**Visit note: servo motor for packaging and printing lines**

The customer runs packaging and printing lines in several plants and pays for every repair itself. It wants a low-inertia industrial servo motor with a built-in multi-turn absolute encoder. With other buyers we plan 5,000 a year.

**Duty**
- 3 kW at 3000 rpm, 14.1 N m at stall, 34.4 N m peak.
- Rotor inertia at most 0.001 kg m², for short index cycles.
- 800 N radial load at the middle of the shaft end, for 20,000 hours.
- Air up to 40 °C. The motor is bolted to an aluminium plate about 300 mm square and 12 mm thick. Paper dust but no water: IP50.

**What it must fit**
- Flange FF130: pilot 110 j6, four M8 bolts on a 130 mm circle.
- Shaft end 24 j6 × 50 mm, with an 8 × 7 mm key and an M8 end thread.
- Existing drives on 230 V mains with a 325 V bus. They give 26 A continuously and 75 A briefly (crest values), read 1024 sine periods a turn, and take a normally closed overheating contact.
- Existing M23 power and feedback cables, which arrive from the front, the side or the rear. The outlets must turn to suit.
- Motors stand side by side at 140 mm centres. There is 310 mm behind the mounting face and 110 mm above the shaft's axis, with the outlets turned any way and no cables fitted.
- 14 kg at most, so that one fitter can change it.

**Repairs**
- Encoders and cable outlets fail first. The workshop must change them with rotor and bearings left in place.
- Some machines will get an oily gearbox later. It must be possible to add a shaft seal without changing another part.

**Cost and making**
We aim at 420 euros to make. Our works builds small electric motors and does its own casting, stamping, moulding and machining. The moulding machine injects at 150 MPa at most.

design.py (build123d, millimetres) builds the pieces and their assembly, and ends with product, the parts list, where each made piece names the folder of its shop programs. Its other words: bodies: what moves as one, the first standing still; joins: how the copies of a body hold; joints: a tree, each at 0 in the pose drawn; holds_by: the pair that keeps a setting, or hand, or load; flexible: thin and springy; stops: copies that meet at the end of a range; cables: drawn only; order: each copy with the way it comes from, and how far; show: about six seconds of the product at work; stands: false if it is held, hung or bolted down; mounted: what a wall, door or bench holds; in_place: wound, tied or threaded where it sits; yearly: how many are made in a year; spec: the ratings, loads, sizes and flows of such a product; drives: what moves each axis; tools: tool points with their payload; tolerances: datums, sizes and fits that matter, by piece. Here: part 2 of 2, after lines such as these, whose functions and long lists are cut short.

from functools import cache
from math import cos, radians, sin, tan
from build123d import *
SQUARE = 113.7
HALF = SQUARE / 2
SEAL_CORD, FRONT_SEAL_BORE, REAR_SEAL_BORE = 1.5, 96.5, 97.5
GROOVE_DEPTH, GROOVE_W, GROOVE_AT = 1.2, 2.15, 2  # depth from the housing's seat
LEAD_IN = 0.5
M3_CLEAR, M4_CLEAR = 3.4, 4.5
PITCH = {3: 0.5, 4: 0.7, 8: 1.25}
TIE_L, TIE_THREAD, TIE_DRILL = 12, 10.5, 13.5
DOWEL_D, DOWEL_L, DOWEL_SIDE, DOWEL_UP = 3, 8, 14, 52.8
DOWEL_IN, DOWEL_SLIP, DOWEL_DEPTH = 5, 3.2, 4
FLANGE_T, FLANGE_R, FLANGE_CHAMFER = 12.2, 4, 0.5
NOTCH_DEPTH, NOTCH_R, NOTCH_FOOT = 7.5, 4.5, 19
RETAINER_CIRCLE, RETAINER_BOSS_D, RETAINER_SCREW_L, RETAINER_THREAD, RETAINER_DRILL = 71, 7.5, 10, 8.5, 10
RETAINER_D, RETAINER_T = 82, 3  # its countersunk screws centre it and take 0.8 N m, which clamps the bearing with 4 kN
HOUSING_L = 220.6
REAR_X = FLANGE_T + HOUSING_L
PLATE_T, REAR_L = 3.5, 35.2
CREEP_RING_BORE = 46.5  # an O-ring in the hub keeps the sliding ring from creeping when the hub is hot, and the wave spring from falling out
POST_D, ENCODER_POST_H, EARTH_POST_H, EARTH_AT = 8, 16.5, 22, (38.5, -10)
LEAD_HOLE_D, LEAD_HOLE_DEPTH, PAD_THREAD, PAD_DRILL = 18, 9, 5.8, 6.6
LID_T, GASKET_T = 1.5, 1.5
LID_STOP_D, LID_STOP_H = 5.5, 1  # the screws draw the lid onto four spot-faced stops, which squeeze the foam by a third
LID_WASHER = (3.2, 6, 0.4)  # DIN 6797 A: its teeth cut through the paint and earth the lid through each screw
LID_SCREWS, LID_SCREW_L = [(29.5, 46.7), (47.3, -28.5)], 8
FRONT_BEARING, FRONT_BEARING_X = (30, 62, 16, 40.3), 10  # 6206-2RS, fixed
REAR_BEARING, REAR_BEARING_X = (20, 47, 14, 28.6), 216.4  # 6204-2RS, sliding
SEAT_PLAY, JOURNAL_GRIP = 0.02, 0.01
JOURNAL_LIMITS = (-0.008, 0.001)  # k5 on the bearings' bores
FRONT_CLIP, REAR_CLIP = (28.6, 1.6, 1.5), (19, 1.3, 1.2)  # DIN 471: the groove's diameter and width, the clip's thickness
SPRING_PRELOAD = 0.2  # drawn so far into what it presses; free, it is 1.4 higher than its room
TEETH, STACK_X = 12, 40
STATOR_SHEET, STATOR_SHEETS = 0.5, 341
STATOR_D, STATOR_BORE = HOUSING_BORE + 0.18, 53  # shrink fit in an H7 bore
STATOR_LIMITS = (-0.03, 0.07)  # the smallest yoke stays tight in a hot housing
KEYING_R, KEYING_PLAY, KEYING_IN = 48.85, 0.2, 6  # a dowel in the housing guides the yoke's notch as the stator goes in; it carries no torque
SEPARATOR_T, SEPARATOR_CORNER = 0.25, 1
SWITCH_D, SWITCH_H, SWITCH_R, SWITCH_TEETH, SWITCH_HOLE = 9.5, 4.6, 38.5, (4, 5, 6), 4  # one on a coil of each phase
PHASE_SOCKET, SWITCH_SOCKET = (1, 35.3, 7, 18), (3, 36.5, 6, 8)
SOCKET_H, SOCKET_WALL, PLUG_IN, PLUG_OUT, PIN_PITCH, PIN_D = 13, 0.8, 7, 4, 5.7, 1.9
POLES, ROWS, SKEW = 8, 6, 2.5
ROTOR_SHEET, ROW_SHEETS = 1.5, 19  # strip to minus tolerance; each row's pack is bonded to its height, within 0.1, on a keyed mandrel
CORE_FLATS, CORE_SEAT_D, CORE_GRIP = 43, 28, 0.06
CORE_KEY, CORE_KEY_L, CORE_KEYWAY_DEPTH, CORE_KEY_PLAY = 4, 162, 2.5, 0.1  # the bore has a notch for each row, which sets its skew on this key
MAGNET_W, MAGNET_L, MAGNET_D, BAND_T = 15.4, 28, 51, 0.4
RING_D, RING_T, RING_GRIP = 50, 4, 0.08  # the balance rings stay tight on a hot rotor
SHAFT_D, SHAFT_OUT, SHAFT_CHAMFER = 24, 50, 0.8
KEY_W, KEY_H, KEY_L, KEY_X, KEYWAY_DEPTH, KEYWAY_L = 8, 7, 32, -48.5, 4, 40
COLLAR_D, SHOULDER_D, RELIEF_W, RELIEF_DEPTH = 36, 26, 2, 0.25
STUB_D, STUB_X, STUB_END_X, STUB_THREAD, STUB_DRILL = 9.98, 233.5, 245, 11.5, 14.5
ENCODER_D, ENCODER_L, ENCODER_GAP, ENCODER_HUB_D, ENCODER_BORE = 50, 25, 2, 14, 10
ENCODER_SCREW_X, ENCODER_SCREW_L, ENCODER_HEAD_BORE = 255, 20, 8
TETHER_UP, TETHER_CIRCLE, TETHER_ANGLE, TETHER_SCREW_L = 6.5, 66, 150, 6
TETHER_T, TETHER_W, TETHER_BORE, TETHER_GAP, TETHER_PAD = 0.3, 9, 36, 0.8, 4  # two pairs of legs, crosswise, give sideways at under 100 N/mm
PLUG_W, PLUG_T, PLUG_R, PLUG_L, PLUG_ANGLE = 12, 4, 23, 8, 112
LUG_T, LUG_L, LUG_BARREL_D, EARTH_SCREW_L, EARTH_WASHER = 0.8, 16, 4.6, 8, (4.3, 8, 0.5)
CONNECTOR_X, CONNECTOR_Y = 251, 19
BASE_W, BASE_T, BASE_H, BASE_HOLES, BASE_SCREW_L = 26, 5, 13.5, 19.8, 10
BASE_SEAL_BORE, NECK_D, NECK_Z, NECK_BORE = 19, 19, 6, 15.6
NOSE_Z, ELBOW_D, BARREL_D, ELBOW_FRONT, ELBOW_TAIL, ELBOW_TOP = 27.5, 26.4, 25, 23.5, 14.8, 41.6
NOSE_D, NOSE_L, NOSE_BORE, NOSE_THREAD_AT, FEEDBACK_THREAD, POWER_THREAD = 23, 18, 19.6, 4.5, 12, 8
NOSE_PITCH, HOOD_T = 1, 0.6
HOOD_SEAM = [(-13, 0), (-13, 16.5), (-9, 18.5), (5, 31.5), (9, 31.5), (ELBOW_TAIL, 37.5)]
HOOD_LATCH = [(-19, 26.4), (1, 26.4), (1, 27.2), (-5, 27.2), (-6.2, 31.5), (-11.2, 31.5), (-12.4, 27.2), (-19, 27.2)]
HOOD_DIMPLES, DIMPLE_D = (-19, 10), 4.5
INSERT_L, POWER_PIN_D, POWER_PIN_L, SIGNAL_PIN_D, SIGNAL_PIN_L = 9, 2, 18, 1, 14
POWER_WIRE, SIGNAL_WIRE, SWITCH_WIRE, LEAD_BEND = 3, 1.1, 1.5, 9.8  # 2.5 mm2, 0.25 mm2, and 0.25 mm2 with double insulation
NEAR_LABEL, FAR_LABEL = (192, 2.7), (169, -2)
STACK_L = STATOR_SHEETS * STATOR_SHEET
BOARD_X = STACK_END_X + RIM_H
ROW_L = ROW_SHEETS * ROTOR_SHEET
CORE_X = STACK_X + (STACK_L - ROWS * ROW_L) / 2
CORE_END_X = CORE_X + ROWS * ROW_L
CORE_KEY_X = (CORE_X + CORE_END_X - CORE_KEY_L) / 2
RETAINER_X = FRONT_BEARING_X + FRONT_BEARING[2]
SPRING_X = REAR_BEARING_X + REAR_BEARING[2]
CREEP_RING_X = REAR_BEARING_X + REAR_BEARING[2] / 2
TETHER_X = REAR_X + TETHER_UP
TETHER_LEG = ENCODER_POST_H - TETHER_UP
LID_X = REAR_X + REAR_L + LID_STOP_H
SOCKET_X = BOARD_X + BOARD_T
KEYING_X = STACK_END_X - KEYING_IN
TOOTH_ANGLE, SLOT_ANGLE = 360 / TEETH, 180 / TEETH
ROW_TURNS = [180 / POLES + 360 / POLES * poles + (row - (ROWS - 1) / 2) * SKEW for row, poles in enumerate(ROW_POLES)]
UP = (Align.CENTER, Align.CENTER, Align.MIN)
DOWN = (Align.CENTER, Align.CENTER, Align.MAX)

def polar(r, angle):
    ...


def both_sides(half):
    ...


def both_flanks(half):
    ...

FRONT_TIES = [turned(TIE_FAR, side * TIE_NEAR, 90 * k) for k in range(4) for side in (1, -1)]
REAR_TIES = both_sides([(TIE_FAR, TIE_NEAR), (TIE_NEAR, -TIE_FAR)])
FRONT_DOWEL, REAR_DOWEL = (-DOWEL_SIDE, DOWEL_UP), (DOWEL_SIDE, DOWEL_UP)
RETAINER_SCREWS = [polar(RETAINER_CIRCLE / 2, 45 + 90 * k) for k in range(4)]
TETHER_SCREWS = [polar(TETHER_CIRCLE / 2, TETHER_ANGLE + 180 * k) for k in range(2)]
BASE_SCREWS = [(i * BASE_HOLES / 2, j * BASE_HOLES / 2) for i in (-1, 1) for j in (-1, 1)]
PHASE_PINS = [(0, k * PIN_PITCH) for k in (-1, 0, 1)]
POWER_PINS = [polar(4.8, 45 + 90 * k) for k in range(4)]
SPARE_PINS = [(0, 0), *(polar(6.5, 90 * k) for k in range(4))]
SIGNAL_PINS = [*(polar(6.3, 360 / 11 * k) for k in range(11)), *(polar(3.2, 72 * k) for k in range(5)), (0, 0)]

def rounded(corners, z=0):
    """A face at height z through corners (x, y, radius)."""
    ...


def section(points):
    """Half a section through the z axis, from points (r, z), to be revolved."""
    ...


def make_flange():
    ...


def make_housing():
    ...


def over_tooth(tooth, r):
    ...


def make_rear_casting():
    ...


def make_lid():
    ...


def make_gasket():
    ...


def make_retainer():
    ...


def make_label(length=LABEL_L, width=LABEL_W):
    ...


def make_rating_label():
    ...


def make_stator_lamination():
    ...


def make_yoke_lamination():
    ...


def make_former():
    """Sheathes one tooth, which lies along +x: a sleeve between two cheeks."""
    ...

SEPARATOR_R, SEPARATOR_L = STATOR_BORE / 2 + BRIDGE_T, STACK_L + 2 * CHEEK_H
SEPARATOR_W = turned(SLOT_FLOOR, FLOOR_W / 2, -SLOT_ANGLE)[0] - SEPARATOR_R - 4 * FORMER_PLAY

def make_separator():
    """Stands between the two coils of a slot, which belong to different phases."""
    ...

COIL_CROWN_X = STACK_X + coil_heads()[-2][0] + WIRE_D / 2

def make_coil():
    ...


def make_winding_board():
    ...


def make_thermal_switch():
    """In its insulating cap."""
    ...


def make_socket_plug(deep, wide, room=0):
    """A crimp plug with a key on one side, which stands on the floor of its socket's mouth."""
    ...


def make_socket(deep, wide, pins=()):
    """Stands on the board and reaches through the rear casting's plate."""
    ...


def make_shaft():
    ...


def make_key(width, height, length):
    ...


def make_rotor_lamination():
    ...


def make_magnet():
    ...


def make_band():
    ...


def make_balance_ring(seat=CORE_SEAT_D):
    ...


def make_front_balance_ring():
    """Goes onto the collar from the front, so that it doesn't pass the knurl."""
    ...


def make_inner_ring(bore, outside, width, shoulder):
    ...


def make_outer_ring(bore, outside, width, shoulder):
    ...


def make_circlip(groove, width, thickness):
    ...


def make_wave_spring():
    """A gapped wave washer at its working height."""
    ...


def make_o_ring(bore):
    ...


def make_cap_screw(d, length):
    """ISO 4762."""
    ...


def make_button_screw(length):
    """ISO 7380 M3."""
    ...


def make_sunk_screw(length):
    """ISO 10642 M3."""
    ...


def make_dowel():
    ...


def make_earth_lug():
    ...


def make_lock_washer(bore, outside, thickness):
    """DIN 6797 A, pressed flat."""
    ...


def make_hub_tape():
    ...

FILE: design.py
def make_encoder_body():
    """Stands with the ring of its spring plate on z = 0; two legs of the plate are riveted to its pads."""
    with BuildPart() as body:
        with Locations((0, 0, ENCODER_GAP)):
            Cylinder(ENCODER_D / 2, ENCODER_L, align=UP)
        chamfer(body.edges().filter_by(GeomType.CIRCLE), 1)
        with Locations(Pos(0, 0, TETHER_LEG) * Rot(0, 0, TETHER_ANGLE)):
            Box(TETHER_W, ENCODER_D + 2 * TETHER_GAP, TETHER_PAD, align=UP)
        Hole(ENCODER_HUB_D / 2 + 0.05)
        with Locations(Rot(0, 0, PLUG_ANGLE) * Pos(PLUG_R - 2, 0, CONNECTOR_X - TETHER_X)):
            Box(PLUG_L - 2, PLUG_W + 2, PLUG_T + 2, align=(Align.MIN, Align.CENTER, Align.CENTER))
            with Locations((2, 0, 0)):
                add(make_encoder_plug(0.1), mode=Mode.SUBTRACT)
    return body.part


def make_encoder_tether():
    """A ring that floats under the encoder, with two legs up to the body and, across them, two legs with feet."""
    r, t, toe = ENCODER_D / 2 + TETHER_GAP, TETHER_T, (TETHER_CIRCLE + TETHER_W) / 2
    to_body = [(r + t, 0), (r + t, TETHER_LEG + TETHER_PAD), (r, TETHER_LEG + TETHER_PAD), (r, t)]
    to_feet = [(r + t, 0), (r + t, TETHER_LEG), (toe, TETHER_LEG), (toe, TETHER_LEG + t), (r, TETHER_LEG + t), (r, t)]
    with BuildPart() as tether:
        Cylinder(ENCODER_D / 2, t, align=UP)
        for angle, legs in ((TETHER_ANGLE, to_feet), (TETHER_ANGLE + 90, to_body)):
            with BuildSketch(Plane.XZ.rotated((0, 0, angle))):
                Polygon(*both_sides(legs), align=None)
            extrude(amount=TETHER_W / 2, both=True)
        Hole(TETHER_BORE / 2)
        with Locations(TETHER_SCREWS):
            Hole(M3_CLEAR / 2)
    return tether.part


def make_encoder_hub():
    seat, screw, end = STUB_END_X - TETHER_X, ENCODER_SCREW_X - TETHER_X, ENCODER_GAP + ENCODER_L
    r, bore, start = ENCODER_HUB_D / 2, ENCODER_BORE / 2, -4
    with BuildPart() as hub:
        revolve(section([(bore + LEAD_IN, start), (r, start), (r, end), (ENCODER_HEAD_BORE / 2, end), (ENCODER_HEAD_BORE / 2, screw), (M4_CLEAR / 2, screw),
                         (M4_CLEAR / 2, seat), (bore, seat), (bore, start + LEAD_IN)]), Axis.Z)
    return hub.part


def make_encoder_plug(room=0):
    """Eight ways in two rows, with a key on one side; it is pushed in along -x."""
    with BuildPart(mode=Mode.PRIVATE) as plug:
        Box(PLUG_L, PLUG_W + room, PLUG_T + room, align=(Align.MIN, Align.CENTER, Align.CENTER))
        with Locations((0, 0, PLUG_T / 2)):
            Box(PLUG_L, 2 + room, 1 + room, align=(Align.MIN, Align.CENTER, Align.CENTER))
    return plug.part


def stop_sector(inner, outer, start, sweep):
    """Part of a ring at the top of the elbow's neck."""
    face = section([(inner, BASE_H - 2), (outer, BASE_H - 2), (outer, BASE_H), (inner, BASE_H)]).rotate(Axis.Z, start)
    return Solid.revolve(face, sweep, Axis.Z)


def make_connector_base():
    """Its track lets the elbow's lug through half a turn."""
    seal, r = BASE_SEAL_BORE / 2, NECK_D / 2 + 0.05
    with BuildPart() as base:
        with BuildSketch():
            RectangleRounded(BASE_W, BASE_W, 1.5)
        extrude(amount=BASE_H)
        revolve(section([(0, 0), (BASE_W, 0), (BASE_W, BASE_T), (16.5, BASE_T), (13.4, 10.5), (BARREL_D / 2 - 0.3, 11), (BARREL_D / 2 - 0.3, BASE_H), (0, BASE_H)]), Axis.Z, mode=Mode.INTERSECT)
        with Locations([(x, y, BASE_T) for x, y in BASE_SCREWS]):
            Cylinder(3.3, BASE_H, align=UP, mode=Mode.SUBTRACT)
            Hole(3.2 / 2)
        # pilot, seal groove, bore and track
        Cylinder(LEAD_HOLE_D / 2 - 0.1, 2, align=DOWN)
        revolve(section([(seal - 0.1, 0), (seal + 2, 0), (seal + 2, 1.15), (seal - 0.1, 1.15)]), Axis.Z, mode=Mode.SUBTRACT)
        revolve(section([(0, -2), (NECK_BORE / 2, -2), (NECK_BORE / 2, NECK_Z), (r, NECK_Z), (r, BASE_H), (0, BASE_H)]), Axis.Z, mode=Mode.SUBTRACT)
        add(stop_sector(r - 0.5, r + 0.9, -10, 200), mode=Mode.SUBTRACT)
    return base.part


def make_elbow(lug):
    """Its mouth points to -x. lug: the angle of the stop lug on its neck."""
    r, front = ELBOW_D / 2, Plane.YZ.offset(-ELBOW_FRONT)

    def prow(inset):
        return rounded(both_flanks([(-ELBOW_FRONT, r + 1, 0), (2 - 2 * inset, r + 1, 0), (ELBOW_TAIL - inset, 4 - inset / 2, 3)]))

    # a ribbed hood lies over the body, down to a slanting seam
    with BuildPart(mode=Mode.PRIVATE) as hood:
        with BuildSketch(front):
            with Locations((0, NOSE_Z)):
                Circle(r)
                with PolarLocations(r, 6, 27.5, 150):
                    Rectangle(2 * HOOD_T, 1.6, mode=Mode.SUBTRACT)
        extrude(amount=ELBOW_FRONT + ELBOW_TAIL)
        with BuildSketch(Plane.XZ):
            Polygon((-ELBOW_FRONT, NOSE_Z), (ELBOW_TAIL, NOSE_Z), (ELBOW_TAIL, ELBOW_TOP), (-ELBOW_FRONT, ELBOW_TOP - 0.8), align=None)
        extrude(amount=3.2, both=True)
        with BuildSketch(Plane.XZ):
            Polygon((-ELBOW_FRONT, 0), *HOOD_SEAM, (ELBOW_TAIL, ELBOW_TOP), (-ELBOW_FRONT, ELBOW_TOP), align=None)
            Polygon(*HOOD_LATCH, align=None, mode=Mode.SUBTRACT)
        extrude(amount=r + 1, both=True, mode=Mode.INTERSECT)
        extrude(prow(0), ELBOW_TOP, mode=Mode.INTERSECT)
        with Locations([(x, 0, NOSE_Z + r - HOOD_T / 2) for x in HOOD_DIMPLES]):
            Cylinder(DIMPLE_D / 2, 2, align=UP, mode=Mode.SUBTRACT)
    with BuildPart() as elbow:
        with BuildSketch(front):
            with Locations((0, NOSE_Z)):
                Circle(r - HOOD_T - 0.2)
        extrude(amount=ELBOW_FRONT + ELBOW_TAIL)
        with BuildSketch(Plane.XY.offset(BASE_H + 0.5)):
            add(rounded([(3, -r + 2, 0), (ELBOW_TAIL, -7, 0), (ELBOW_TAIL, 7, 0), (3, r - 2, 0)]))
        extrude(amount=NOSE_Z - BASE_H)
        extrude(prow(HOOD_T), ELBOW_TOP, mode=Mode.INTERSECT)
        add(hood.part)
        with Locations((0, 0, BASE_H)):
            Cylinder(BARREL_D / 2, NOSE_Z - BASE_H - 1.5, align=UP)
        # neck, lug and the way for the leads
        add(stop_sector(NECK_D / 2 - 0.5, NECK_D / 2 + 0.8, lug - 10, 20))
        with Locations((0, 0, NECK_Z)):
            Cylinder(NECK_D / 2, BASE_H - NECK_Z, align=UP)
            Cylinder(NECK_BORE / 2, NOSE_Z - NECK_Z, align=UP, mode=Mode.SUBTRACT)
        with BuildSketch(front):
            with Locations((0, NOSE_Z)):
                Circle(NOSE_BORE / 2)
        extrude(amount=ELBOW_FRONT + 4, mode=Mode.SUBTRACT)
    return elbow.part


def make_nose(thread):
    """Stands on the elbow's mouth: a collar, a seal groove, and an M23 x 1 thread of that length, broken by three quick-lock flats."""
    r, root = NOSE_D / 2, NOSE_D / 2 - 0.55
    turns = [(radius, NOSE_THREAD_AT + (k + share) * NOSE_PITCH) for k in range(int(thread / NOSE_PITCH)) for radius, share in ((root, 0), (r, 0.35), (r, 0.5), (root, 0.85))]
    with BuildPart() as nose:
        revolve(section([(NOSE_BORE / 2, 0), (r + 0.8, 0), (r + 0.8, 0.8), (r, 1.2), (r, 2.8), (root - 0.3, 2.8), (root - 0.3, 4), (root, 4), *turns,
                         (root, NOSE_L - LEAD_IN), (root - LEAD_IN, NOSE_L), (NOSE_BORE / 2, NOSE_L)]), Axis.Z)
        with Locations((0, 0, 4)):
            with PolarLocations(root + 1.05, 3, 90):
                Box(2, 8, NOSE_L, align=UP, mode=Mode.SUBTRACT)
    return nose.part


def make_insert(big, small, skirt):
    with BuildPart() as insert:
        Cylinder(NOSE_BORE / 2, INSERT_L + skirt, align=UP)
        with Locations((0, 0, INSERT_L)):
            Cylinder(NOSE_BORE / 2 - 1.2, skirt, align=UP, mode=Mode.SUBTRACT)
        for pins, d in ((big, POWER_PIN_D), (small, SIGNAL_PIN_D)):
            if pins:
                with Locations(pins):
                    Hole(d / 2)
    return insert.part


def make_contact(d, length):
    with BuildPart() as contact:
        Cylinder(d / 2, length, align=UP)
        fillet(contact.edges().sort_by(Axis.Z)[-1], 0.4 * d)
        Cylinder(d / 2 + 0.4, 2, align=DOWN)
    return contact.part


# ---------------------------------------------------------------- places

def on_axis(x, turn=0):
    """For a piece built along z: its origin on the motor's axis, x behind the mounting face."""
    return Pos(x, 0, HALF) * Rot(0, 90, 0) * Rot(0, 0, 90 + turn)


def on_pad(side):
    """The middle of a connector's seat: side -1 is feedback, +1 is power."""
    return Pos(CONNECTOR_X, side * CONNECTOR_Y, SQUARE)


def in_mouth(side):
    return on_pad(side) * Pos(-ELBOW_FRONT, 0, NOSE_Z) * Rot(0, -90, 0) * Rot(0, 0, -90)


FLIP = Rot(180, 0, 0)
PLUG_PLACE = on_axis(CONNECTOR_X, PLUG_ANGLE) * Pos(PLUG_R, 0, 0)
PHASE_PLACE, SWITCH_PLACE = (on_axis(SOCKET_X) * over_tooth(tooth, r) for tooth, r, *_ in (PHASE_SOCKET, SWITCH_SOCKET))
PLUGGED = Pos(0, 0, SOCKET_H - PLUG_IN)
IN_SLOT = Pos(SEPARATOR_R + SEPARATOR_W / 2, SEPARATOR_T / 2, STACK_L / 2) * Rot(90, 0, 90)
MAGNET_TURNS = [(row, turn + 360 / POLES * pole) for row, turn in enumerate(ROW_TURNS) for pole in range(POLES)]

if __name__ == "__main__":
    stator_lamination, yoke_lamination, former, separator, coil = make_stator_lamination(), make_yoke_lamination(), make_former(), make_separator(), make_coil()
    rotor_lamination, magnet, switch = make_rotor_lamination(), make_magnet(), make_thermal_switch()
    tie_screw, retainer_screw, base_screw = make_cap_screw(4, TIE_L), make_sunk_screw(RETAINER_SCREW_L), make_cap_screw(3, BASE_SCREW_L)
    tether_screw, lid_screw, dowel, label = make_cap_screw(3, TETHER_SCREW_L), make_button_screw(LID_SCREW_L), make_dowel(), make_label()
    base_seal, base = make_o_ring(BASE_SEAL_BORE), make_connector_base()
    power_contact, signal_contact = make_contact(POWER_PIN_D, POWER_PIN_L), make_contact(SIGNAL_PIN_D, SIGNAL_PIN_L)
    lid_washer, seal_at = make_lock_washer(*LID_WASHER), GROOVE_AT + GROOVE_W / 2
    assembly = Compound(children=[
        on_axis(0) * make_flange(),  # Flange-1
        on_axis(FLANGE_T) * make_housing(),  # Housing-1
        on_axis(REAR_X) * make_rear_casting(),  # Rear casting-1
        on_axis(LID_X - (LID_STOP_H + GASKET_T) / 2) * make_gasket(),  # Lid gasket-1
        on_axis(LID_X) * make_lid(),  # Lid-1
        on_axis(RETAINER_X) * make_retainer(),  # Bearing retainer-1
        *[on_axis(STACK_X + k * STATOR_SHEET) * stator_lamination for k in range(STATOR_SHEETS)],  # Stator lamination
        *[on_axis(STACK_X + k * STATOR_SHEET) * yoke_lamination for k in range(STATOR_SHEETS)],  # Yoke lamination
        *[on_axis(STACK_X, k * TOOTH_ANGLE) * former for k in range(TEETH)],  # Coil former
        *[on_axis(STACK_X, k * TOOTH_ANGLE) * coil for k in range(TEETH)],  # Coil
        *[on_axis(STACK_X, k * TOOTH_ANGLE + SLOT_ANGLE) * IN_SLOT * separator for k in range(TEETH)],  # Phase separator
        on_axis(BOARD_X) * make_winding_board(),  # Winding board-1
        *[on_axis(COIL_CROWN_X) * over_tooth(tooth, SWITCH_R) * switch for tooth in SWITCH_TEETH],  # Thermal switch
        PHASE_PLACE * make_socket(*PHASE_SOCKET[2:], PHASE_PINS),  # Phase socket-1
        PHASE_PLACE * PLUGGED * make_socket_plug(*PHASE_SOCKET[2:]),  # Phase plug-1
        SWITCH_PLACE * make_socket(*SWITCH_SOCKET[2:]),  # Switch socket-1
        SWITCH_PLACE * PLUGGED * make_socket_plug(*SWITCH_SOCKET[2:]),  # Switch plug-1
        on_axis(0) * make_shaft(),  # Shaft-1
        on_axis(KEY_X) * Pos(0, SHAFT_D / 2 - KEYWAY_DEPTH) * make_key(KEY_W, KEY_H, KEY_L),  # Key-1
        on_axis(CORE_KEY_X) * Pos(0, CORE_SEAT_D / 2 - CORE_KEYWAY_DEPTH) * make_key(CORE_KEY, CORE_KEY, CORE_KEY_L),  # Core key-1
        *[on_axis(CORE_X + k * ROTOR_SHEET, ROW_TURNS[k // ROW_SHEETS]) * rotor_lamination for k in range(ROWS * ROW_SHEETS)],  # Rotor lamination
        *[on_axis(CORE_X + row * ROW_L + (ROW_L - MAGNET_L) / 2, turn) * magnet for row, turn in MAGNET_TURNS],  # Magnet
        on_axis(CORE_X) * make_band(),  # Rotor band-1
        on_axis(CORE_X - RING_T) * make_front_balance_ring(),  # Front balance ring-1
        on_axis(CORE_END_X) * make_balance_ring(),  # Balance ring-1
        on_axis(FRONT_BEARING_X) * make_inner_ring(*FRONT_BEARING),  # Front bearing inner-1
        on_axis(FRONT_BEARING_X) * make_outer_ring(*FRONT_BEARING),  # Front bearing outer-1
        on_axis(REAR_BEARING_X) * make_inner_ring(*REAR_BEARING),  # Rear bearing inner-1
        on_axis(REAR_BEARING_X) * make_outer_ring(*REAR_BEARING),  # Rear bearing outer-1
        on_axis(FRONT_BEARING_X - FRONT_CLIP[2]) * make_circlip(*FRONT_CLIP),  # Front circlip-1
        on_axis(SPRING_X) * make_circlip(*REAR_CLIP),  # Rear circlip-1
        on_axis(SPRING_X - SPRING_PRELOAD / 2) * make_wave_spring(),  # Wave spring-1
        on_axis(CREEP_RING_X) * make_o_ring(CREEP_RING_BORE),  # Creep ring-1
        on_axis(FLANGE_T + seal_at) * make_o_ring(FRONT_SEAL_BORE),  # Front seal-1
        on_axis(REAR_X - seal_at) * make_o_ring(REAR_SEAL_BORE),  # Rear seal-1
        on_axis(FLANGE_T + DOWEL_IN - DOWEL_L) * Pos(*FRONT_DOWEL) * dowel,  # Dowel-1
        on_axis(REAR_X - DOWEL_IN) * Pos(*REAR_DOWEL) * dowel,  # Dowel-2
        on_axis(KEYING_X) * Pos(0, -KEYING_R) * Rot(90, 0, 0) * dowel,  # Stator pin-1
        *[on_axis(NOTCH_DEPTH) * Pos(*at) * FLIP * tie_screw for at in FRONT_TIES],  # Housing screw
        *[on_axis(REAR_X + PLATE_T) * Pos(*at) * tie_screw for at in REAR_TIES],  # Housing screw
        *[on_axis(RETAINER_X + RETAINER_T) * Pos(*at) * retainer_screw for at in RETAINER_SCREWS],  # Retainer screw
        *[on_axis(LID_X + LID_T) * Pos(*at) * lid_washer for at in both_sides(LID_SCREWS)],  # Lid washer
        *[on_axis(LID_X + LID_T + LID_WASHER[2]) * Pos(*at) * lid_screw for at in both_sides(LID_SCREWS)],  # Lid screw
        on_axis(TETHER_X) * make_encoder_body(),  # Encoder body-1
        on_axis(TETHER_X) * make_encoder_tether(),  # Encoder spring plate-1
        on_axis(TETHER_X) * make_encoder_hub(),  # Encoder hub-1
        PLUG_PLACE * make_encoder_plug(),  # Encoder plug-1
        on_axis(ENCODER_SCREW_X) * make_cap_screw(4, ENCODER_SCREW_L),  # Encoder screw-1
        *[on_axis(REAR_X + ENCODER_POST_H + TETHER_T) * Pos(*at) * tether_screw for at in TETHER_SCREWS],  # Spring plate screw
        on_axis(REAR_X + EARTH_POST_H) * Pos(*EARTH_AT) * make_earth_lug(),  # Earth lug-1
        on_axis(REAR_X + EARTH_POST_H + LUG_T) * Pos(*EARTH_AT) * make_lock_washer(*EARTH_WASHER),  # Toothed washer-1
        on_axis(REAR_X + EARTH_POST_H + LUG_T + EARTH_WASHER[2]) * Pos(*EARTH_AT) * make_cap_screw(4, EARTH_SCREW_L),  # Earth screw-1
        on_axis(REAR_X) * make_hub_tape(),  # Hub tape-1
        *[on_pad(side) * Pos(0, 0, 0.575) * base_seal for side in (-1, 1)],  # Connector seal
        *[on_pad(side) * Pos(*at, BASE_T) * base_screw for side in (-1, 1) for at in BASE_SCREWS],  # Connector screw
        on_pad(-1) * base,  # Feedback base-1
        on_pad(-1) * make_elbow(0),  # Feedback elbow-1
        in_mouth(-1) * make_nose(FEEDBACK_THREAD),  # Feedback nose-1
        in_mouth(-1) * make_insert([], SIGNAL_PINS, 1),  # Feedback insert-1
        *[in_mouth(-1) * Pos(*at) * signal_contact for at in SIGNAL_PINS],  # Feedback contact
        on_pad(1) * base,  # Power base-1
        on_pad(1) * make_elbow(180),  # Power elbow-1
        in_mouth(1) * make_nose(POWER_THREAD),  # Power nose-1
        in_mouth(1) * make_insert(POWER_PINS, SPARE_PINS, NOSE_L - INSERT_L),  # Power insert-1
        *[in_mouth(1) * Pos(*at) * power_contact for at in POWER_PINS],  # Power contact
        *[in_mouth(1) * Pos(*at) * signal_contact for at in SPARE_PINS],  # Spare contact
        Pos(NEAR_LABEL[0], -HALF, HALF + NEAR_LABEL[1]) * Rot(90, 0, 0) * label,  # Warning label-1
        Pos(FAR_LABEL[0], HALF, HALF + FAR_LABEL[1]) * Rot(-90, 0, 0) * label,  # Warning label-2
        on_axis(LID_X + LID_T) * make_rating_label(),  # Rating label-1
    ])


# ---------------------------------------------------------------- product

def copies(name, last, first=1):
    return [f"{name}-{k}" for k in range(first, last + 1)]


def spot(place, way=(0, 0, 1)):
    """A cable's point at a place, and its direction there."""
    return [list(place.position), list((place * Pos(*way)).position - place.position)]


def up_the_elbow(side, pin):
    """A lead's way from under the pad to the back of its contact."""
    body, across = ELBOWS[side], (in_mouth(side) * Pos(*pin)).position - in_mouth(side).position
    riser = on_pad(side) * Pos(across.Z, across.Y)
    return [["frame", *spot(riser * Pos(0, 0, -LEAD_HOLE_DEPTH))], [body, *spot(riser * Pos(0, 0, BASE_H + 0.5))],
            [body, *spot(in_mouth(side) * Pos(*pin, -10))], [body, *spot(in_mouth(side) * Pos(*pin, -2))]]


def from_plug(place, y, rise, heading):
    """A lead that leaves a plug at y, runs straight on by rise and turns square to the axis."""
    start = place * Pos(0, y, SOCKET_H + PLUG_OUT)
    return [["frame", *spot(start)], ["frame", *spot(start * Rot(0, 0, heading) * Pos(LEAD_BEND, 0, LEAD_BEND + rise), (1, 0, 0))]]


def round_the_axis(angle, r, x, way=1):
    return ["frame", *spot(on_axis(x, angle) * Pos(r, 0), (0, way, 0))]


def at_switch(tooth, side, way=1):
    """Where a lead enters a thermal switch."""
    return ["frame", *spot(on_axis(SWITCH_LEAD_X) * over_tooth(tooth, SWITCH_R) * Pos(0, side * SWITCH_D / 2), (0, way, 0))]


def under_socket(side, way):
    return ["frame", *spot(SWITCH_PLACE * Pos(side * SWITCH_WIRE / 2, 0), (0, 0, way))]


def stack(name, sheets):
    return {"group": name, "steps": [{"put": [sheets[0]]}, *(push(sheet, REAR, 10) for sheet in sheets[1:])]}


def push(names, way, travel=30):
    return {"put": [names] if isinstance(names, str) else names, "from": way, "travel": travel}


FRONT, REAR, ABOVE = [-1, 0, 0], [1, 0, 0], [0, 0, 1]
ELBOWS = {-1: "feedback elbow", 1: "power elbow"}
STATOR, CORE, MAGNETS = copies("Stator lamination", STATOR_SHEETS), copies("Rotor lamination", ROWS * ROW_SHEETS), copies("Magnet", ROWS * POLES)
YOKE, FORMERS, COILS, SEPARATORS = copies("Yoke lamination", STATOR_SHEETS), copies("Coil former", TEETH), copies("Coil", TEETH), copies("Phase separator", TEETH)
PACKS, SWITCHES = [CORE[row * ROW_SHEETS:(row + 1) * ROW_SHEETS] for row in range(ROWS)], copies("Thermal switch", len(SWITCH_TEETH))
SWITCH_LEAD_X, RETURN_R, EARTH_R = COIL_CROWN_X + SWITCH_H / 4, SWITCH_R - SWITCH_D / 2 - SWITCH_WIRE, 43.5
FEEDBACK = ["Feedback elbow-1", "Feedback nose-1", "Feedback insert-1", *copies("Feedback contact", len(SIGNAL_PINS))]
POWER = ["Power elbow-1", "Power nose-1", "Power insert-1", *copies("Power contact", len(POWER_PINS)), *copies("Spare contact", len(SPARE_PINS))]
JOURNALS = [[(bore + JOURNAL_GRIP) / 2, 0, x + width / 2] for (bore, _, width, _), x in ((FRONT_BEARING, FRONT_BEARING_X), (REAR_BEARING, REAR_BEARING_X))]
BLACK = "#17161c paint"
ENCODER = "optical multi-turn absolute encoder, 1024 sin/cos, 5 V 0.6 W, with spring plate"
HOT_RUNNING = "C3 clearance, FKM lips, polyurea grease for 160 C"
FRONT_BALL_BEARING = f"deep-groove ball bearing 6206-2RS, 30 x 62 x 16, {HOT_RUNNING}"
REAR_BALL_BEARING = f"deep-groove ball bearing 6204-2RS, 20 x 47 x 14, {HOT_RUNNING}"
POWER_SOCKET = "M23 power receptacle, angled, rotatable, 9 poles, 630 V 30 A"
FEEDBACK_SOCKET = "M23 signal receptacle, angled, rotatable, 17 poles, 125 V 3 A"

product = {
    "name": "Servo motor, 130 mm frame, 3 kW",
    "yearly": 5000,
    "pieces": {
        "Flange": {"folder": "flange", "material": "aluminium A380", "finish": BLACK},
        "Housing": {"folder": "housing", "material": "aluminium 6063-T6", "finish": BLACK,
                    "threads": [{"male": False, "d": 4, "pitch": PITCH[4], "from": [x, y, z], "to": [x, y, z + way * TIE_THREAD]}
                                for z, way, ties in ((0, 1, FRONT_TIES), (HOUSING_L, -1, REAR_TIES)) for x, y in ties]},
        "Rear casting": {"folder": "rear_casting", "material": "aluminium A380", "finish": BLACK},
        "Lid": {"folder": "lid", "material": "steel DC01", "finish": BLACK},
        "Lid gasket": {"folder": "lid_gasket", "material": "foam", "finish": "black rubber"},  # closed-cell silicone sponge
        "Bearing retainer": {"folder": "bearing_retainer", "material": "structural steel S355", "finish": "zinc steel"},
        "Stator lamination": {"folder": "stator_lamination", "material": "electrical steel M400-50A", "finish": "steel"},
        "Yoke lamination": {"folder": "yoke_lamination", "material": "electrical steel M400-50A", "finish": "steel"},
        "Coil former": {"folder": "coil_former", "material": "PPS-GF40", "finish": "#c9b48a plastic"},
        "Phase separator": {"folder": "phase_separator", "material": "PPSU", "finish": "#efe6c8 plastic", "flexible": True},
        "Coil": {"folder": "coil", "material": "copper", "finish": "copper", "flexible": True},  # soft wire while it is wound, rigid once varnished
        "Winding board": {"folder": "winding_board", "material": "FR4", "finish": "green plastic"},
        "Shaft": {"folder": "shaft", "material": "steel C45", "finish": "steel"},
        "Rotor lamination": {"folder": "rotor_lamination", "material": "steel DC01", "finish": "steel"},
        "Balance ring": {"folder": "balance_ring", "material": "aluminium 6061-T6", "finish": "aluminium"},
        "Front balance ring": {"folder": "front_balance_ring", "material": "aluminium 6061-T6", "finish": "aluminium"},
        "Warning label": {"folder": "warning_label", "material": "PET", "finish": "white plastic"},
        "Rating label": {"folder": "rating_label", "material": "PET", "finish": "white plastic"},
        "Magnet": {"bought": "NdFeB N45SH bread-loaf magnet 28 x 15.4 x 4, nickel plated", "material": "NdFeB", "finish": "nickel", "grams": 11.5},

        "Rotor band": {"bought": "glass banding tape with epoxy resin, class H", "material": "glass fibre", "finish": "#d8c98c plastic", "grams": 21},
        "Thermal switch": {"bought": "bimetal thermal switch, normally closed, 145 C, 250 V 2.5 A, reinforced insulation 4 kV: double cap and double-insulated leads", "finish": "white plastic", "grams": 2},
        "Phase socket": {"bought": "keyed board socket, 3 poles, 5.7 pitch, 600 V 26 A, 150 C", "material": "PPS-GF40", "finish": "black plastic", "grams": 4},
        "Phase plug": {"bought": "keyed crimp plug, 3 poles, 5.7 pitch, 600 V 26 A, 150 C", "material": "PPS-GF40", "finish": "black plastic", "grams": 3},
        "Switch socket": {"bought": "keyed crimp socket, 2 poles, sealed back, 4 kV to its outside, 150 C", "material": "PPS-GF40", "finish": "white plastic", "grams": 1},
        "Switch plug": {"bought": "keyed crimp plug, 2 poles, 150 C", "material": "PPS-GF40", "finish": "white plastic", "grams": 0.5},
        "Core key": {"bought": f"key steel DIN 6880 {CORE_KEY}x{CORE_KEY}, {CORE_KEY_L} long", "material": "steel C45", "finish": "steel", "grams": 20},
        "Key": {"bought": "parallel key DIN 6885 B 8x7x32", "material": "steel C45", "finish": "steel", "grams": 14},
        "Front bearing inner": {"bought": FRONT_BALL_BEARING, "material": "bearing steel 100Cr6", "finish": "steel", "grams": 62},
        "Front bearing outer": {"bought": FRONT_BALL_BEARING, "material": "bearing steel 100Cr6", "finish": "steel", "grams": 138},
        "Rear bearing inner": {"bought": REAR_BALL_BEARING, "material": "bearing steel 100Cr6", "finish": "steel", "grams": 32},
        "Rear bearing outer": {"bought": REAR_BALL_BEARING, "material": "bearing steel 100Cr6", "finish": "steel", "grams": 76},
        "Front circlip": {"bought": "circlip DIN 471 30x1.5", "material": "spring steel", "finish": "blackened steel", "grams": 3.3, "flexible": True},
        "Rear circlip": {"bought": "circlip DIN 471 20x1.2", "material": "spring steel", "finish": "blackened steel", "grams": 1.5, "flexible": True},
        "Wave spring": {"bought": "wave spring for a 47 mm bearing bore, free height 3.8, 125 N at 2.4", "material": "spring steel", "finish": "steel", "grams": 2, "flexible": True},
        "Front seal": {"bought": f"ORING {FRONT_SEAL_BORE}x{SEAL_CORD}", "material": "rubber FKM"},
        "Rear seal": {"bought": f"ORING {REAR_SEAL_BORE}x{SEAL_CORD}", "material": "rubber FKM"},
        "Creep ring": {"bought": f"ORING {CREEP_RING_BORE}x{SEAL_CORD}", "material": "rubber FKM"},
        "Connector seal": {"bought": f"ORING {BASE_SEAL_BORE}x{SEAL_CORD}", "material": "rubber FKM"},
        "Dowel": {"bought": f"ISO2338 {DOWEL_D}x{DOWEL_L}"},
        "Stator pin": {"bought": f"ISO2338 {DOWEL_D}x{DOWEL_L}"},
        "Hub tape": {"bought": "self-adhesive polyimide tape, 15 wide, class H, three turns", "material": "polyimide", "finish": "#c8871e plastic", "grams": 0.5},
        "Housing screw": {"bought": f"ISO4762 M4x{TIE_L}", "finish": "blackened steel"},
        "Retainer screw": {"bought": f"ISO10642 M3x{RETAINER_SCREW_L}", "finish": "blackened steel"},
        "Encoder screw": {"bought": f"ISO4762 M4x{ENCODER_SCREW_L}"},
        "Earth screw": {"bought": f"ISO4762 M4x{EARTH_SCREW_L}"},
        "Spring plate screw": {"bought": f"ISO4762 M3x{TETHER_SCREW_L}"},
        "Connector screw": {"bought": f"ISO4762 M3x{BASE_SCREW_L}", "finish": "blackened steel"},
        "Lid screw": {"bought": f"ISO7380 M3x{LID_SCREW_L}", "finish": "blackened steel"},
        "Earth lug": {"bought": "crimp ring terminal M4, 2.5 mm2", "material": "copper", "finish": "tin", "grams": 1},
        "Toothed washer": {"bought": "toothed lock washer DIN 6797 A 4.3", "material": "spring steel", "finish": "zinc steel", "grams": 0.1},
        "Lid washer": {"bought": "toothed lock washer DIN 6797 A 3.2", "material": "spring steel", "finish": "blackened steel", "grams": 0.05},
        "Encoder body": {"bought": ENCODER, "finish": "grey plastic", "grams": 160},
        "Encoder hub": {"bought": ENCODER, "material": "stainless steel 304", "finish": "steel", "grams": 25},
        "Encoder spring plate": {"bought": ENCODER, "material": "stainless spring steel 301", "finish": "steel", "grams": 3},
        "Encoder plug": {"bought": "keyed crimp plug, 8 poles, 2 mm pitch, 125 C", "material": "PBT-GF30", "finish": "white plastic", "grams": 1},
        "Feedback base": {"bought": FEEDBACK_SOCKET, "material": "zinc", "finish": BLACK, "grams": 25},
        "Feedback elbow": {"bought": FEEDBACK_SOCKET, "material": "zinc", "finish": BLACK, "grams": 60},
        "Feedback nose": {"bought": FEEDBACK_SOCKET, "material": "brass C360", "finish": "nickel", "grams": 14},
        "Feedback insert": {"bought": FEEDBACK_SOCKET, "material": "PBT-GF30", "finish": "grey plastic", "grams": 4},
        "Feedback contact": {"bought": FEEDBACK_SOCKET, "material": "brass C360", "finish": "brass", "grams": 0.14},
        "Power base": {"bought": POWER_SOCKET, "material": "zinc", "finish": BLACK, "grams": 25},
        "Power elbow": {"bought": POWER_SOCKET, "material": "zinc", "finish": BLACK, "grams": 60},
        "Power nose": {"bought": POWER_SOCKET, "material": "brass C360", "finish": "nickel", "grams": 14},
        "Power insert": {"bought": POWER_SOCKET, "material": "PBT-GF30", "finish": "#b8381c plastic", "grams": 5},
        "Power contact": {"bought": POWER_SOCKET, "material": "brass C360", "finish": "brass", "grams": 0.6},
        "Spare contact": {"bought": POWER_SOCKET, "material": "brass C360", "finish": "brass", "grams": 0.14},
    },
    "bodies": {
        "frame": ["Flange-1", "Housing-1"],
        "rotor": ["Shaft-1", "Key-1", "Core key-1", *CORE, *MAGNETS, "Rotor band-1", "Front balance ring-1", "Balance ring-1", "Front bearing inner-1", "Rear bearing inner-1",
                  "Front circlip-1", "Rear circlip-1", "Encoder hub-1", "Encoder screw-1"],
        "feedback elbow": FEEDBACK,
        "power elbow": POWER,
    },
    "joins": [
        *([a, b, "glue"] for sheets in (STATOR, YOKE, *PACKS) for a, b in zip(sheets, sheets[1:])),
        *([sheet, "Housing-1", "press"] for sheet in YOKE),
        *([tooth, yoke, "glue"] for tooth, yoke in zip(STATOR[::19], YOKE[::19])),
        *([former, STATOR[0], "glue"] for former in FORMERS),
        *([piece, former, "glue"] for pieces in (COILS, SEPARATORS) for piece, former in zip(pieces, FORMERS)),
        *([piece, "Winding board-1", "solder"] for piece in (*COILS, "Phase socket-1")),
        ["Switch socket-1", "Winding board-1", "glue"],  # it has no contact with the board's copper
        *([switch, COILS[tooth], "glue"] for switch, tooth in zip(SWITCHES, SWITCH_TEETH)),  # bedded in heat-conducting epoxy
        *([name, "Shaft-1", "press"] for name in (*CORE, "Front balance ring-1", "Balance ring-1", "Front bearing inner-1", "Rear bearing inner-1")),
        ["Core key-1", "Shaft-1", "glue"],
        ["Key-1", "Shaft-1", "press"],  # tight between the keyway's flanks, not all round
        # north and south alternate; a magnet is glued to every sheet of its row, and the band to every magnet
        *([magnet, CORE[row * ROW_SHEETS + ROW_SHEETS // 2], "glue"] for magnet, (row, turn) in zip(MAGNETS, MAGNET_TURNS)),
        ["Rotor band-1", MAGNETS[0], "glue"],
        ["Front circlip-1", "Shaft-1", "snap"], ["Rear circlip-1", "Shaft-1", "snap"],
        ["Front bearing outer-1", "Flange-1", "glue"],  # retaining compound against creep; the retainer takes the thrust
        *([dowel, "Housing-1", "press"] for dowel in (*copies("Dowel", 2), "Stator pin-1")),  # with retaining compound, which also seals the stator's pin
        ["Hub tape-1", "Rear casting-1", "glue"],
        # each plug latches in its socket
        ["Encoder plug-1", "Encoder body-1", "press"], ["Phase plug-1", "Phase socket-1", "press"], ["Switch plug-1", "Switch socket-1", "press"],
        *([label, "Housing-1", "glue"] for label in copies("Warning label", 2)),
        ["Rating label-1", "Lid-1", "glue"],
    ],
    "joints": [
        {"name": "shaft", "type": "hinge", "on": "frame", "moves": "rotor", "at": [FRONT_BEARING_X + FRONT_BEARING[2] / 2, 0, HALF], "axis": REAR},
        {"name": "feedback swivel", "type": "hinge", "on": "frame", "moves": "feedback elbow", "at": list((on_pad(-1) * Pos(0, 0, BASE_H - 3)).position), "axis": ABOVE,
         "range": [0, 180], "holds_by": ["Feedback elbow-1", "Feedback base-1"]},
        {"name": "power swivel", "type": "hinge", "on": "frame", "moves": "power elbow", "at": list((on_pad(1) * Pos(0, 0, BASE_H - 3)).position), "axis": ABOVE,
         "range": [-180, 0], "holds_by": ["Power elbow-1", "Power base-1"]},
    ],
    "stops": [
        *({"joint": "feedback swivel", "at": end, "between": ["Feedback elbow-1", "Feedback base-1"]} for end in (0, 180)),
        *({"joint": "power swivel", "at": end, "between": ["Power elbow-1", "Power base-1"]} for end in (-180, 0)),
    ],
    # 12 coils of 17 turns and 8 poles give 0.76 N m an ampere cold and 0.69 hot: about 20 A and 175 W at stall, and up to 66 A at the peak, where the iron saturates.
    "drives": [{"joint": "shaft", "by": [STATOR[STATOR_SHEETS // 2], MAGNETS[ROWS * POLES // 2]], "rated": 14.1, "peak": 34.4, "speed": 18000, "brake": False}],
    "tools": [{"on": "Shaft-1", "at": [-SHAFT_OUT / 2, 0, HALF], "payload_kg": 80}],
    # Rails, all from the drive in its cabinet, which also has the fuses, the current limit, the stop circuit and safe torque off:
    #   U, V, W: 230 V from a 325 V bus, 20 A peak at stall, 66 A for seconds; contacts A, B, C, three 2.5 mm2 leads, phase plug, winding board, coils, star point
    #   earth: contact D, one 2.5 mm2 lead, ring lug on bare metal of the rear casting; the lid through its bare stops and toothed washers
    #   encoder: 5 V 0.12 A on contacts 9 and 10; sine 1 and 2, cosine 3 and 4, data 5 and 6; eight 0.25 mm2 leads to its plug
    #   thermal switches, three in series: the drive's 24 V 10 mA input, contacts 13 and 14, switch plug; double-insulated 0.25 mm2 leads throughout, none on the board
    "cables": [
        *({"d": POWER_WIRE, "finish": colour, "through": [*from_plug(PHASE_PLACE, y, rise * POWER_WIRE, heading), *up_the_elbow(1, POWER_PINS[pin])]}
          for (x, y), pin, rise, heading, colour in zip(PHASE_PINS, (1, 2, 3), (2, 1, 0), (100, 100, 100), ("brown rubber", "black rubber", "blue rubber"))),
        {"d": POWER_WIRE, "finish": "green rubber", "through": [
            ["frame", *spot(on_axis(REAR_X + EARTH_POST_H + LUG_BARREL_D / 2) * Pos(EARTH_AT[0], EARTH_AT[1] + LUG_L), (0, 1, 0))],
            round_the_axis(35, EARTH_R, CONNECTOR_X + 10), *up_the_elbow(1, POWER_PINS[0])]},
        *({"d": SIGNAL_WIRE, "finish": "grey rubber", "through": [["frame", *spot(PLUG_PLACE * Pos(PLUG_L, 2 * (k // 2) - 3, 2 * (k % 2) - 1), (1, 0, 0))], *up_the_elbow(-1, SIGNAL_PINS[contact - 1])]}
          for k, contact in enumerate((1, 2, 3, 4, 5, 6, 9, 10))),
        *({"d": SWITCH_WIRE, "finish": "white rubber", "through": [*from_plug(SWITCH_PLACE, side * SWITCH_WIRE, 0, 70), *up_the_elbow(-1, SIGNAL_PINS[contact - 1])]}
          for side, contact in ((1, 13), (-1, 14))),
        *({"d": SWITCH_WIRE, "finish": "white rubber", "through": way} for way in (
            [under_socket(1, -1), at_switch(SWITCH_TEETH[0], -1)],
            *([at_switch(tooth, 1), at_switch(following, -1)] for tooth, following in zip(SWITCH_TEETH, SWITCH_TEETH[1:])),
            [at_switch(SWITCH_TEETH[-1], 1), round_the_axis((SWITCH_TEETH[-1] + 1) * TOOTH_ANGLE, SWITCH_R + 1, SWITCH_LEAD_X),
             *(round_the_axis(tooth * TOOTH_ANGLE, RETURN_R, SWITCH_LEAD_X, -1) for tooth in (SWITCH_TEETH[-1] + 1, *SWITCH_TEETH[::-1])), under_socket(-1, 1)])),
    ],
    "order": [
        {"put": ["Housing-1"]},
        push("Dowel-1", FRONT), push("Dowel-2", REAR), push("Stator pin-1", [0, 0, -1], 10),
        stack("teeth", STATOR), stack("yoke", YOKE),
        # each former is wound by itself, on a mandrel
        *({"group": f"coil {k + 1}", "steps": [{"put": [former]}, {"put": [coil], "in_place": "wound"}]} for k, (former, coil) in enumerate(zip(FORMERS, COILS))),
        {"group": "board", "steps": [{"put": ["Winding board-1"]}, push(["Phase socket-1", "Switch socket-1"], REAR, 10)]},
        {"group": "stator", "steps": [
            {"put": ["@teeth"]},
            *(push(f"@coil {k + 1}", [0, *polar(1, k * TOOTH_ANGLE)], 25) for k in range(TEETH)),
            *(push(separator, [0, *polar(1, k * TOOTH_ANGLE + SLOT_ANGLE)], 25) for k, separator in enumerate(SEPARATORS)),
            push("@yoke", FRONT, 188), push(SWITCHES, REAR, 15),
            push("@board", REAR, 15)]},  # a comb holds the stripped wire ends upright; then the stator is dipped and baked
        # the housing is heated to 200 C, which leaves 0.24 of play
        push("@stator", REAR, 218),
        *(stack(f"pack {row + 1}", pack) for row, pack in enumerate(PACKS)),
        {"group": "rotor", "steps": [
            {"put": ["Shaft-1"]}, push("Front balance ring-1", FRONT, 95), push("Core key-1", ABOVE, 10),
            *(push(f"@pack {row + 1}", REAR, 208 - row * ROW_L) for row in range(ROWS)),
            push("Balance ring-1", REAR, 45),
            *(push(magnet, [0, *polar(1, turn)], 10) for magnet, (row, turn) in zip(MAGNETS, MAGNET_TURNS)),
            {"put": ["Rotor band-1"], "in_place": "wound"},
            push(["Rear bearing inner-1", "Rear bearing outer-1"], REAR, 35), push("Rear circlip-1", REAR, 20),
            {"group": "flange", "steps": [
                {"put": ["Flange-1"]}, push(["Front bearing inner-1", "Front bearing outer-1"], REAR, 20),
                push("Bearing retainer-1", REAR, 10), push(copies("Retainer screw", 4), REAR, 15), push("Front seal-1", REAR, 15)]},
            # a sleeve through the seal's seat presses on the inner ring
            push("@flange", FRONT, 85), push("Front circlip-1", FRONT, 65)]},
        push("@rotor", FRONT, 243), push(copies("Housing screw", 8), FRONT),
        {"group": "rear", "steps": [{"put": ["Rear casting-1"]}, {"put": ["Hub tape-1"], "in_place": "wound"},
                                   push("Rear seal-1", FRONT, 20), push("Wave spring-1", FRONT, 20), push("Creep ring-1", FRONT, 15)]},
        # no lead is in the way: both sockets pass through their windows
        push("@rear", REAR, 35), push(copies("Housing screw", 12, 9), REAR, 50),
        push(copies("Connector seal", 2), ABOVE, 10),
        # each receptacle comes in one piece with its loom, whose plugs pass endwise through the pad, and has its screws tilted in beside the elbow
        push(["Feedback base-1", "Power base-1"], ABOVE, 10), push(copies("Connector screw", 8), ABOVE),
        push(FEEDBACK, ABOVE), push(POWER, ABOVE),
        push(["Phase plug-1", "Switch plug-1"], REAR, 40),
        push("Earth lug-1", REAR), push("Toothed washer-1", REAR), push("Earth screw-1", REAR),
        push(["Encoder body-1", "Encoder hub-1", "Encoder spring plate-1"], REAR, 40),
        push("Encoder screw-1", REAR, 40), push(copies("Spring plate screw", 2), REAR, 40),
        {"put": ["Encoder plug-1"], "path": [[0, *polar(6, PLUG_ANGLE)], [25, 0, 0]]},
        push("Lid gasket-1", REAR), push("Lid-1", REAR), push(copies("Lid washer", 4), REAR), push(copies("Lid screw", 4), REAR),
        push("Key-1", ABOVE, 10), push("Warning label-1", [0, -1, 0], 5), push("Warning label-2", [0, 1, 0], 5), push("Rating label-1", REAR, 5),
    ],
    "show": [
        {"move": {"shaft": 90}, "seconds": 0.6}, {"move": {"shaft": 180}, "seconds": 0.6}, {"move": {"shaft": -180}, "seconds": 1},
        {"move": {"feedback swivel": 180, "power swivel": -180}, "seconds": 1.2},
        {"move": {"shaft": 1080}, "seconds": 2, "steady": True},
        {"move": {"feedback swivel": 0, "power swivel": 0}, "seconds": 1.2},
    ],
    "tolerances": {
        "Yoke lamination": {"features": [{"at": [STATOR_D / 2, 0, STATOR_SHEET / 2], "size": STATOR_LIMITS}]},
        "Shaft": {"features": [
            *({"at": at, "size": JOURNAL_LIMITS} for at in JOURNALS),
            {"at": [COLLAR_D / 2, 0, CORE_X - RING_T / 2], "size": "js7"}, {"at": [CORE_SEAT_D / 2, 0, CORE_END_X + RING_T / 2], "size": "js7"}]},
        **{ring: {"features": [{"at": [0, 0, RING_T / 2], "size": "JS7"}]} for ring in ("Front balance ring", "Balance ring")},
    },
    "stands": False,
    "mounted": ["Flange-1"],
    "spec": {
        "size": [322.7, SQUARE, 155.4], "grams": 12860, "volts": 230, "watts": 3000, "ip": 50,
        "mates": [["Flange-1", "PCD 130"], ["Shaft-1", "M8"]],
        "loads": [{"on": "Shaft-1", "newtons": 800, "way": [0, 0, -1], "at": [-SHAFT_OUT / 2, 0, HALF]}, {"joint": "shaft", "newton_metres": 34.4}],
    },
}
